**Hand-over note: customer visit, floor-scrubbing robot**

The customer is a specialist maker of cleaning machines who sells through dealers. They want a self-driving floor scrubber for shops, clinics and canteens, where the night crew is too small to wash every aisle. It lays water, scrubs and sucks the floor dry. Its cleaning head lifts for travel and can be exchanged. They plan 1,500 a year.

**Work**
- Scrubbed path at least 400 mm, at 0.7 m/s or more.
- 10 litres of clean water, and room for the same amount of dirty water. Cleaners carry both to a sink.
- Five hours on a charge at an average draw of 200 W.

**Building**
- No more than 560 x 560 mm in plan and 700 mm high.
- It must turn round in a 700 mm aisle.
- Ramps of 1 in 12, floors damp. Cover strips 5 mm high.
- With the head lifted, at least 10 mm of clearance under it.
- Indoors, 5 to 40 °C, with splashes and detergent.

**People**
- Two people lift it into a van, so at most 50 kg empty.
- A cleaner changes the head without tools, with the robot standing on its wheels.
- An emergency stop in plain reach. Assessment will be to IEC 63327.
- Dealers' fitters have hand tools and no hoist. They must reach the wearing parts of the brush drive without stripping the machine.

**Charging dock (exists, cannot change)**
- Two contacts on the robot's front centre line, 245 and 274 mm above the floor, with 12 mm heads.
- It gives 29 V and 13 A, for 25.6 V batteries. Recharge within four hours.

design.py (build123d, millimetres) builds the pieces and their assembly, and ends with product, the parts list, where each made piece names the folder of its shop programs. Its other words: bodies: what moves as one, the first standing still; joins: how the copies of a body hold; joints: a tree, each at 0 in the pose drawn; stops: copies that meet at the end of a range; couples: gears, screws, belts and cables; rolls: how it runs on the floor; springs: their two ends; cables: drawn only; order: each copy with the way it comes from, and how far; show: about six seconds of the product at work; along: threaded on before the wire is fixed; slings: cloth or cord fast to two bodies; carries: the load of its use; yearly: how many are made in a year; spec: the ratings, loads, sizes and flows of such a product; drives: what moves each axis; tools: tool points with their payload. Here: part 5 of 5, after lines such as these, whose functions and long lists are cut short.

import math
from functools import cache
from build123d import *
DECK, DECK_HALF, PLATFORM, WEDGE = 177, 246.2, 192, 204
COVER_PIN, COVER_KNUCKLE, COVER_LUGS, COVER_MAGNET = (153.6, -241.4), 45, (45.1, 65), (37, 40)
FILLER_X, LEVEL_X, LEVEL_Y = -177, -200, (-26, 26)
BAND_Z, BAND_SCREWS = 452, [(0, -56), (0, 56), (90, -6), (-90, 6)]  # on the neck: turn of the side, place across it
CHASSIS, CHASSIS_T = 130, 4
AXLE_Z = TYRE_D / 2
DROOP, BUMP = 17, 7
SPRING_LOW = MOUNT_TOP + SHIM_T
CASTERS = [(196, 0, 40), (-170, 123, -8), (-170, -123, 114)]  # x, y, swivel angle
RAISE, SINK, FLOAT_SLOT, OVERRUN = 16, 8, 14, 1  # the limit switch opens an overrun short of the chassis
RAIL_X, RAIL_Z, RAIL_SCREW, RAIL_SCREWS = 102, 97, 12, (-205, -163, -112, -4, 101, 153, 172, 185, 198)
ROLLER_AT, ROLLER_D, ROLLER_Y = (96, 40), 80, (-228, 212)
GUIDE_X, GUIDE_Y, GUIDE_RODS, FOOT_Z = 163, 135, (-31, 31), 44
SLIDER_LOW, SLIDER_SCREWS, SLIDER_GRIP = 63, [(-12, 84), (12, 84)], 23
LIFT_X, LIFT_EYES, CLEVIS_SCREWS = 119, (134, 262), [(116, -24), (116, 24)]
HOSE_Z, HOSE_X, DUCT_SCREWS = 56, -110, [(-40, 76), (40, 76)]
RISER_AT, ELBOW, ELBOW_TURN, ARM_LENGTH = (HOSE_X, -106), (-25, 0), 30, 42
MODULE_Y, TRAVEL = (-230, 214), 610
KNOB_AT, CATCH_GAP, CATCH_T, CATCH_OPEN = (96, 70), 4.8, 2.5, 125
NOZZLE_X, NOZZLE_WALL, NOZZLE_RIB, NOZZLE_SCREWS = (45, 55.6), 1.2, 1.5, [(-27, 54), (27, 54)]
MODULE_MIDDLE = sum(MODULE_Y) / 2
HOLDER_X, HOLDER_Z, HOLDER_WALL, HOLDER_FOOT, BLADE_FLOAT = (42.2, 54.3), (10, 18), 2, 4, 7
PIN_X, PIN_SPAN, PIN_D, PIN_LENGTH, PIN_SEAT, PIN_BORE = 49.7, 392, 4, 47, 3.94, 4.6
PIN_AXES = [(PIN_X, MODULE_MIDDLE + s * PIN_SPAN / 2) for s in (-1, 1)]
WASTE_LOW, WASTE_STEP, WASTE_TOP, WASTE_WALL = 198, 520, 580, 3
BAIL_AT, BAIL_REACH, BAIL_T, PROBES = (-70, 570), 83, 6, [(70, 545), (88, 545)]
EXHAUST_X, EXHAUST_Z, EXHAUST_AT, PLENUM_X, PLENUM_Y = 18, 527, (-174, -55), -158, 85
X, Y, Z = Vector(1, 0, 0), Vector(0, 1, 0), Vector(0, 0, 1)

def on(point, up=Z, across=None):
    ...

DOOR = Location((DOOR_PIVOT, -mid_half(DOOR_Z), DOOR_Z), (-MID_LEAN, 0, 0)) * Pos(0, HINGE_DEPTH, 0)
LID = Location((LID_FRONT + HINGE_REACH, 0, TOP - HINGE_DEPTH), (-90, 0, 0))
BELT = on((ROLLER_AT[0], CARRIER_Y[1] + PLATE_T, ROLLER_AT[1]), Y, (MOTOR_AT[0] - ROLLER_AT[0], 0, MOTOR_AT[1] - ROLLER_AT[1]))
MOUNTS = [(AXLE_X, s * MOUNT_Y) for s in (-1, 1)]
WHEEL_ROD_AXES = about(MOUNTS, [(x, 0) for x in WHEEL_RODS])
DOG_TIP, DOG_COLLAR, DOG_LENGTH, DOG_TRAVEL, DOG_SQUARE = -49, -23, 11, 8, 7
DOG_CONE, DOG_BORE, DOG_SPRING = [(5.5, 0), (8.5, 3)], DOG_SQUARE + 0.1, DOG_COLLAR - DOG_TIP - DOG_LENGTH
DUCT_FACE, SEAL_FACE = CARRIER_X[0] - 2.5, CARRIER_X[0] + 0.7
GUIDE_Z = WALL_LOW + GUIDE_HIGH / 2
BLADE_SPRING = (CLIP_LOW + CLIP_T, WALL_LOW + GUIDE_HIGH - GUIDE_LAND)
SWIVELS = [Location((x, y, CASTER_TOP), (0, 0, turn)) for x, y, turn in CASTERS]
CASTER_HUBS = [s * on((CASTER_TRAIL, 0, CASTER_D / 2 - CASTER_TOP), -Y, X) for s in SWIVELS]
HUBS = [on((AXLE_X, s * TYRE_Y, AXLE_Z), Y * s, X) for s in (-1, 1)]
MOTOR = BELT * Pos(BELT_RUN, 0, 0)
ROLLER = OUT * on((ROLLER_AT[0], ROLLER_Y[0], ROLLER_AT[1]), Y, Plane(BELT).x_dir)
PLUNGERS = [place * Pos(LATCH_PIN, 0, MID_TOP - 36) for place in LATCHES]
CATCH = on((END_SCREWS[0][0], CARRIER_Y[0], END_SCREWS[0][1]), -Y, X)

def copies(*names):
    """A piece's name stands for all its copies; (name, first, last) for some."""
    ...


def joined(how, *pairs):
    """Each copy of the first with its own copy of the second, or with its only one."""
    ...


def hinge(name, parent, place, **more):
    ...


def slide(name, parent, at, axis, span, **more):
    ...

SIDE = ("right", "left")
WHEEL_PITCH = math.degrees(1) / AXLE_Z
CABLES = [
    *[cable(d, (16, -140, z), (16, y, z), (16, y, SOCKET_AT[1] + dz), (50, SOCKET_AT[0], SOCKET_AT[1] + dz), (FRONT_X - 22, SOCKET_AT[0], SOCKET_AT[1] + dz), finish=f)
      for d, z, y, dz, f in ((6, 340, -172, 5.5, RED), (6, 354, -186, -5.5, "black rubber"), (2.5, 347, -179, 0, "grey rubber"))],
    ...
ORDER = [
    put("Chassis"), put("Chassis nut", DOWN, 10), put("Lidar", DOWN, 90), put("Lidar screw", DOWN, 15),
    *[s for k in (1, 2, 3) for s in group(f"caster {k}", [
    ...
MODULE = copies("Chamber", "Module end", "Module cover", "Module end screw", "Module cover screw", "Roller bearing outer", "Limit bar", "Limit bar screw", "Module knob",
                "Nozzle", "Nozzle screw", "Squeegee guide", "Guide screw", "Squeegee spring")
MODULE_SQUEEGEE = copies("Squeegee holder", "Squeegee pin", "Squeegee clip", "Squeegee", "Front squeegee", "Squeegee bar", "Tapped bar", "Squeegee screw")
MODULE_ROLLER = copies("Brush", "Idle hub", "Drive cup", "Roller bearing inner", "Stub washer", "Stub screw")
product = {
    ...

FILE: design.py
    "bodies": {
        "frame": ["Chassis-1"],
        **{f"{side} mount": copies(f"Wheel mount-{k}", f"Axle cap-{k}", f"Hub stator-{k}", ("Wheel bush", 4 * k - 3, 4 * k), ("Cap screw", 4 * k - 3, 4 * k), ("Spring shim", 2 * k - 1, 2 * k))
           for k, side in enumerate(SIDE, 1)},
        **{f"{side} wheel": copies(f"Hub rotor-{k}", f"Tyre-{k}", ("Hub screw", 12 * k - 11, 12 * k)) for k, side in enumerate(SIDE, 1)},
        **{f"swivel {k}": [f"Caster fork-{k}", f"Caster axle-{k}"] for k in (1, 2, 3)}, **{f"caster {k}": [f"Caster hub-{k}", f"Caster wheel-{k}"] for k in (1, 2, 3)},
        "lift": copies("Actuator rod", "Lift pin"),
        "carrier": copies("Carrier", "Spray bar", "Bar plug", "Feed barb", "Rail lip", "Rail screw", "End plate", "End plate screw", "Bearing boss", "Dog bearing outer", "Roller motor",
                          "Boss screw", "Motor washer", "Motor screw", "Belt", "Belt cover", "Belt cover screw", "Lift slider", "Lift bush", "Slider screw", "Lift clevis", "Clevis screw",
                          "Duct", "Duct arm", "Duct mouth", "Duct seal", "Duct screw", "Catch spacer", "Catch washer", "Catch screw"),
        "module catch": ["Turn catch-1"],
        "roller drive": copies("Dog shaft", "Dog bearing inner", "Bearing sleeve", "Dog pulley", "Pulley washer", "Pulley screw", "Dog spring", "Dog washer", "Dog screw"),
        "dog": ["Dog-1"],
        "roller motor": copies("Roller motor shaft", "Motor pulley"),
        "module": MODULE, "roller": MODULE_ROLLER, "squeegee": MODULE_SQUEEGEE,
        "module door": copies("Module door", "Disc-1", "Cover magnet-1"),
        "battery door": copies("Battery door", ("Hinge arm", 1, 2), ("Arm screw", 1, 4), ("Door magnet", 1, 2)),
        "lid": copies("Lid", ("Hinge arm", 3, 4), ("Arm screw", 5, 8), ("Door magnet", 3, 4)),
        "waste tank": copies("Waste tank", "Riser", "Baffle", "Bail spacer", "Bail screw", "Bail nut", "Waste post", "Tank gasket", "Waste cover", "Float cage", "HEPA filter", "Lid gasket", "Filter lid",
                             "Filter screw", "Float ball"),
        "bail": ["Bail-1"],
        "clean tank": copies("Clean tank", "Filler cap", "Tank valve", "Post seal", "Clean post", "Latch grip", "Latch rivet", "Plunger body-1", "Plunger body-2"),
        **{f"{side} latch": [f"Plunger pin-{k}"] for k, side in enumerate(SIDE, 1)},
    },
    "joins": [
        *joined("press", ("Wheel rod", "Rod block"), ("Lift pin", "Actuator rod"), ("Wheel bush", "Wheel mount"), ("Squeegee pin", "Squeegee holder"), ("Dog bearing outer", "Bearing boss"), ("Dog bearing inner", "Dog shaft"),
                ("Filler cap", "Clean tank"), ("Muffler", "Blower"), ("SIM flap", "Head shell"), ("Hose", "Tower"), ("Exhaust hose", "Blower"), ("Exhaust hose", "Head shell"),
                ("Port sleeve", "Tower"), ("Port sleeve", "Blower"), ("Drain hose", "Tower"), ("Post seal", "Clean tank"),
                ("Water socket", "Deck"), ("Tank gasket", "Waste tank"), ("Tank gasket", "Waste cover"), ("Grommet", "Chassis"), ("Post bush", "Chassis"), ("Tube bush", "Chassis")),
        *joined("press", ("Chassis nut", "Chassis"), ("Handle nut", "Handle bracket"), ("Keeper nut", "Battery shelf"), ("Shelf nut", "Battery shelf"), ("Panel nut", "Front bulkhead"),
                ("Board standoff", "Front bulkhead"), (("Neck nut", 1, 2), "Rear bulkhead"), (("Neck nut", 3, 6), "Front bulkhead"), (("Hinge nut", 1, 4), "Front bulkhead"),
                (("Hinge nut", 5, 8), "Head frame"), ("Ear nut", "Visor ear")),  # clinched: the sheet flows into each shank's undercut
        *joined("press", ("Pillar insert", "Neck")),  # knurled, and melted in
        *joined("snap", ("Main switch", "Front bulkhead"), ("Squeegee clip", "Squeegee pin")),
        *joined("stake", ("Waste post", "Waste tank"), ("Bail nut", "Waste tank"), ("Latch rivet", "Clean tank"), ("Latch rivet", "Latch grip")),  # blind rivets
        *joined("glue", ("Motor pulley", "Roller motor shaft"), ("Idle hub", "Brush"), ("Drive cup", "Brush"), ("Door pin", "Hinge tab"), (("Level pin", 1, 2), "Deck"), (("Level pin", 3, 4), "Tower"),
                ("Lift bush", "Lift slider"), ("Floor sensor", "Pod"), ("Sonar", "Head shell"), ("Cliff sensor", "Sensor post"), ("Feed barb", "Spray bar"), ("Duct seal", "Duct mouth"),
                ("Battery pad-1", "Rear bulkhead"), ("Battery pad-2", "Front bulkhead")),
        *joined("glue", ("Rear tab", "Skirt"), ("Catch tab", "Skirt"), ("Front tab", "Skirt"), ("Hinge tab", "Skirt"), ("Disc-1", "Module door"), ("Disc-2", "Left cover"),
                ("Cover magnet-1", "Module door"), (("Door magnet", 1, 2), "Battery door"), (("Door magnet", 3, 4), "Lid"), (("Strike", 1, 2), "Rear bulkhead"),
                (("Strike", 3, 4), "Top"), ("Depth window", "Middle shell"), ("Pod", "Middle shell"), ("Port gasket", "Tower"), ("Speaker", "Head shell"),
                ("SIM socket", "Head shell"), ("Visor ear", "Visor"), ("Camera window", "Visor"), ("LED strip", "Light band"), ("Screen panel", "Top"), ("Touch screen", "Screen panel")),
        *joined("weld", ("Riser", "Waste tank"), ("Duct arm", "Duct"), ("Duct mouth", "Duct"), ("Tank valve", "Clean tank"), ("Float cage", "Waste cover")),
    ],
    "joints": [
        *[slide(f"{side} mount", "frame", (*MOUNTS[k], AXLE_Z), Z, (-DROOP, BUMP)) for k, side in enumerate(SIDE)],
        *[hinge(f"{side} wheel", f"{side} mount", on(HUBS[k].position, Y)) for k, side in enumerate(SIDE)],
        *[hinge(f"swivel {k + 1}", "frame", place) for k, place in enumerate(SWIVELS)],
        *[hinge(f"caster {k + 1}", f"swivel {k + 1}", place) for k, place in enumerate(CASTER_HUBS)],
        slide("lift", "frame", (LIFT_X, 0, LIFT_EYES[0]), Z, (-SINK, RAISE)),
        slide("carrier", "lift", (GUIDE_X, 0, SLIDER_LOW), Z, (0, FLOAT_SLOT), holds_by="load"),  # it hangs in its slots until the floor carries it
        hinge("roller drive", "carrier", BELT), hinge("roller motor", "carrier", MOTOR),
        slide("dog", "roller drive", (BELT * Pos(0, 0, DOG_TIP)).position, Y, (0, DOG_TRAVEL)),
        hinge("module door", "frame", Pos(*COVER_PIN, COVER_KNUCKLE), range=[0, 90], holds_by=["Cover magnet-1", "Catch tab-1"]),
        hinge("module catch", "carrier", CATCH, holds_by=["Catch washer-1", "Turn catch-1"]),
        slide("module", "carrier", (RAIL_X, -TRAVEL, RAIL_Z), Y, (0, TRAVEL), comes_out=True, after={"module door": 90, "module catch": CATCH_OPEN}),
        hinge("roller", "module", ROLLER),
        slide("squeegee", "module", (PIN_X, MODULE_MIDDLE - TRAVEL, GUIDE_Z), Z, (0, BLADE_FLOAT)),
        hinge("battery door", "frame", DOOR, range=[0, 95], holds_by=["Door magnet-1", "Strike-1"]),
        hinge("lid", "frame", LID, range=[0, 95], holds_by="hand"),
        slide("waste tank", "frame", (BAIL_AT[0], 0, WASTE_LOW), Z, (0, 440), comes_out=True, after={"lid": 95}, holds_by="hand"),
        hinge("bail", "waste tank", on((BAIL_AT[0], 0, BAIL_AT[1]), Y), range=[0, 117], holds_by="hand", after={"lid": 95}),
        slide("clean tank", "frame", (LEVEL_X, 0, PLATFORM), -X, (0, 240), comes_out=True, after={"right latch": -6, "left latch": -6}),
        *[slide(f"{side} latch", "clean tank", PLUNGERS[k].position, Z, (-6, 0), holds_by=[f"Plunger body-{k + 1}", f"Plunger pin-{k + 1}"]) for k, side in enumerate(SIDE)],
    ],
    "stops": [
        *[{"joint": f"{side} mount", "at": at, "between": [f"Wheel mount-{k}", other]} for k, side in enumerate(SIDE, 1) for at, other in ((BUMP, f"Buffer-{k}"), (-DROOP, f"Droop washer-{2 * k}"))],
        {"joint": "lift", "at": -SINK, "between": ["Lift slider-1", "Stop block-1"]},
        *[{"joint": "carrier", "at": at, "between": ["Lift clevis-1", "Lift pin-1"]} for at in (0, FLOAT_SLOT)],
        {"joint": "dog", "at": 0, "between": ["Dog-1", "Dog washer-1"]}, {"joint": "dog", "at": DOG_TRAVEL, "between": ["Dog-1", "Dog shaft-1"]},
        {"joint": "module", "at": TRAVEL, "between": ["Module end-1", "End plate-1"]},
        {"joint": "squeegee", "at": 0, "between": ["Squeegee clip-1", "Squeegee guide-1"]}, {"joint": "squeegee", "at": BLADE_FLOAT, "between": ["Squeegee holder-1", "Chamber-1"]},
    ],
    "couples": [{"follows": "roller motor", "drive": "roller drive", "between": ["Motor pulley-1", "Dog pulley-1"], "belt": "Belt-1"}],
    "springs": [
        *[{"copy": f"Wheel spring-{k + 1}", "from": [f"{SIDE[k // 2]} mount", [x, y, SPRING_LOW]], "to": ["frame", [x, y, CHASSIS]]} for k, (x, y) in enumerate(WHEEL_ROD_AXES)],
        *[{"copy": f"Squeegee spring-{k}", "from": ["squeegee", [x, y - TRAVEL, BLADE_SPRING[0]]], "to": ["module", [x, y - TRAVEL, BLADE_SPRING[1]]]} for k, (x, y) in enumerate(PIN_AXES, 1)],
        {"copy": "Dog spring-1", "from": ["dog", list((BELT * Pos(0, 0, DOG_COLLAR - DOG_SPRING)).position)], "to": ["roller drive", list((BELT * Pos(0, 0, DOG_COLLAR)).position)]},
    ],
    "slings": [["Hose-1", "frame", "carrier"]],  # a hose, stretched onto the duct's arm and the tower's spigot, that bends with the lift
    "rolls": {"along": [1, 0, 0], "wheels": [["right wheel", "Tyre-1"], ["left wheel", "Tyre-2"], *[[f"caster {k}", f"Caster wheel-{k}"] for k in (1, 2, 3)]]},
    "drives": [
        *[{"joint": f"{side} wheel", "by": [f"Hub stator-{k}", f"Hub rotor-{k}"], "rated": 3, "peak": 8, "speed": round(800 * WHEEL_PITCH)} for k, side in enumerate(SIDE, 1)],
        {"joint": "lift", "by": ["Actuator-1", "Actuator rod-1"], "rated": 250, "peak": 300, "speed": 8},
        {"joint": "roller drive", "by": ["Roller motor-1", "Roller motor shaft-1"], "rated": 0.7, "peak": 1.4, "speed": 4800},  # 0.25 N m through 3:1; the driver's 8 A give twice that
    ],
    "tools": [{"on": "Carrier-1", "at": [ROLLER_AT[0], 0, ROLLER_AT[1]], "payload_kg": 2.5}],
    "cables": CABLES,
    "order": ORDER,
    "show": [
        {"move": {"module door": 90}, "seconds": 0.5}, {"move": {"module catch": CATCH_OPEN}, "seconds": 0.2}, {"move": {"module": TRAVEL}, "seconds": 1},
        {"move": {"module catch": 0}, "seconds": 0.2}, {"move": {"module door": 0}, "seconds": 0.4},
        {"light": True, "seconds": 0.2}, {"move": {"roll": 40, **{f"swivel {k + 1}": 180 - c[2] for k, c in enumerate(CASTERS)}}, "seconds": 0.4},
        {"move": {"lift": -6, "carrier": 6}, "seconds": 0.4},
        {"move": {"roll": 500, "roller drive": 2160, "roller": 2160}, "seconds": 2.5, "steady": True},
        {"move": {"lift": RAISE, "carrier": 0}, "seconds": 0.8}, {"move": {"roll": 700}, "seconds": 1},
    ],
    "carries": [{"on": ["Clean tank-1"], "newtons": 100}, {"on": ["Waste tank-1"], "newtons": 100}],
    "spec": {"grams": 40000, "size": [503, None, 629], "volts": 25.6, "watts": 200, "run_hours": 5,
             "flows": [{"of": "water", "bar": 0.15, "in": [DUCT_FACE - 3, 0, HOSE_Z], "out": [*RISER_AT, 540], "bore": 16},  # air and dirty water, at 0.15 bar of suction
                       {"of": "water", "bar": 0.02, "in": [PIN_X, -TRAVEL, HOLDER_Z[1]], "out": [NOZZLE_X[0] - 1, -TRAVEL, HOSE_Z], "bore": 6},
                       {"of": "air", "bar": 0.02, "in": [EXHAUST_X, -40, EXHAUST_Z], "out": [*EXHAUST_AT, BAND_Z], "bore": 16}]},
}
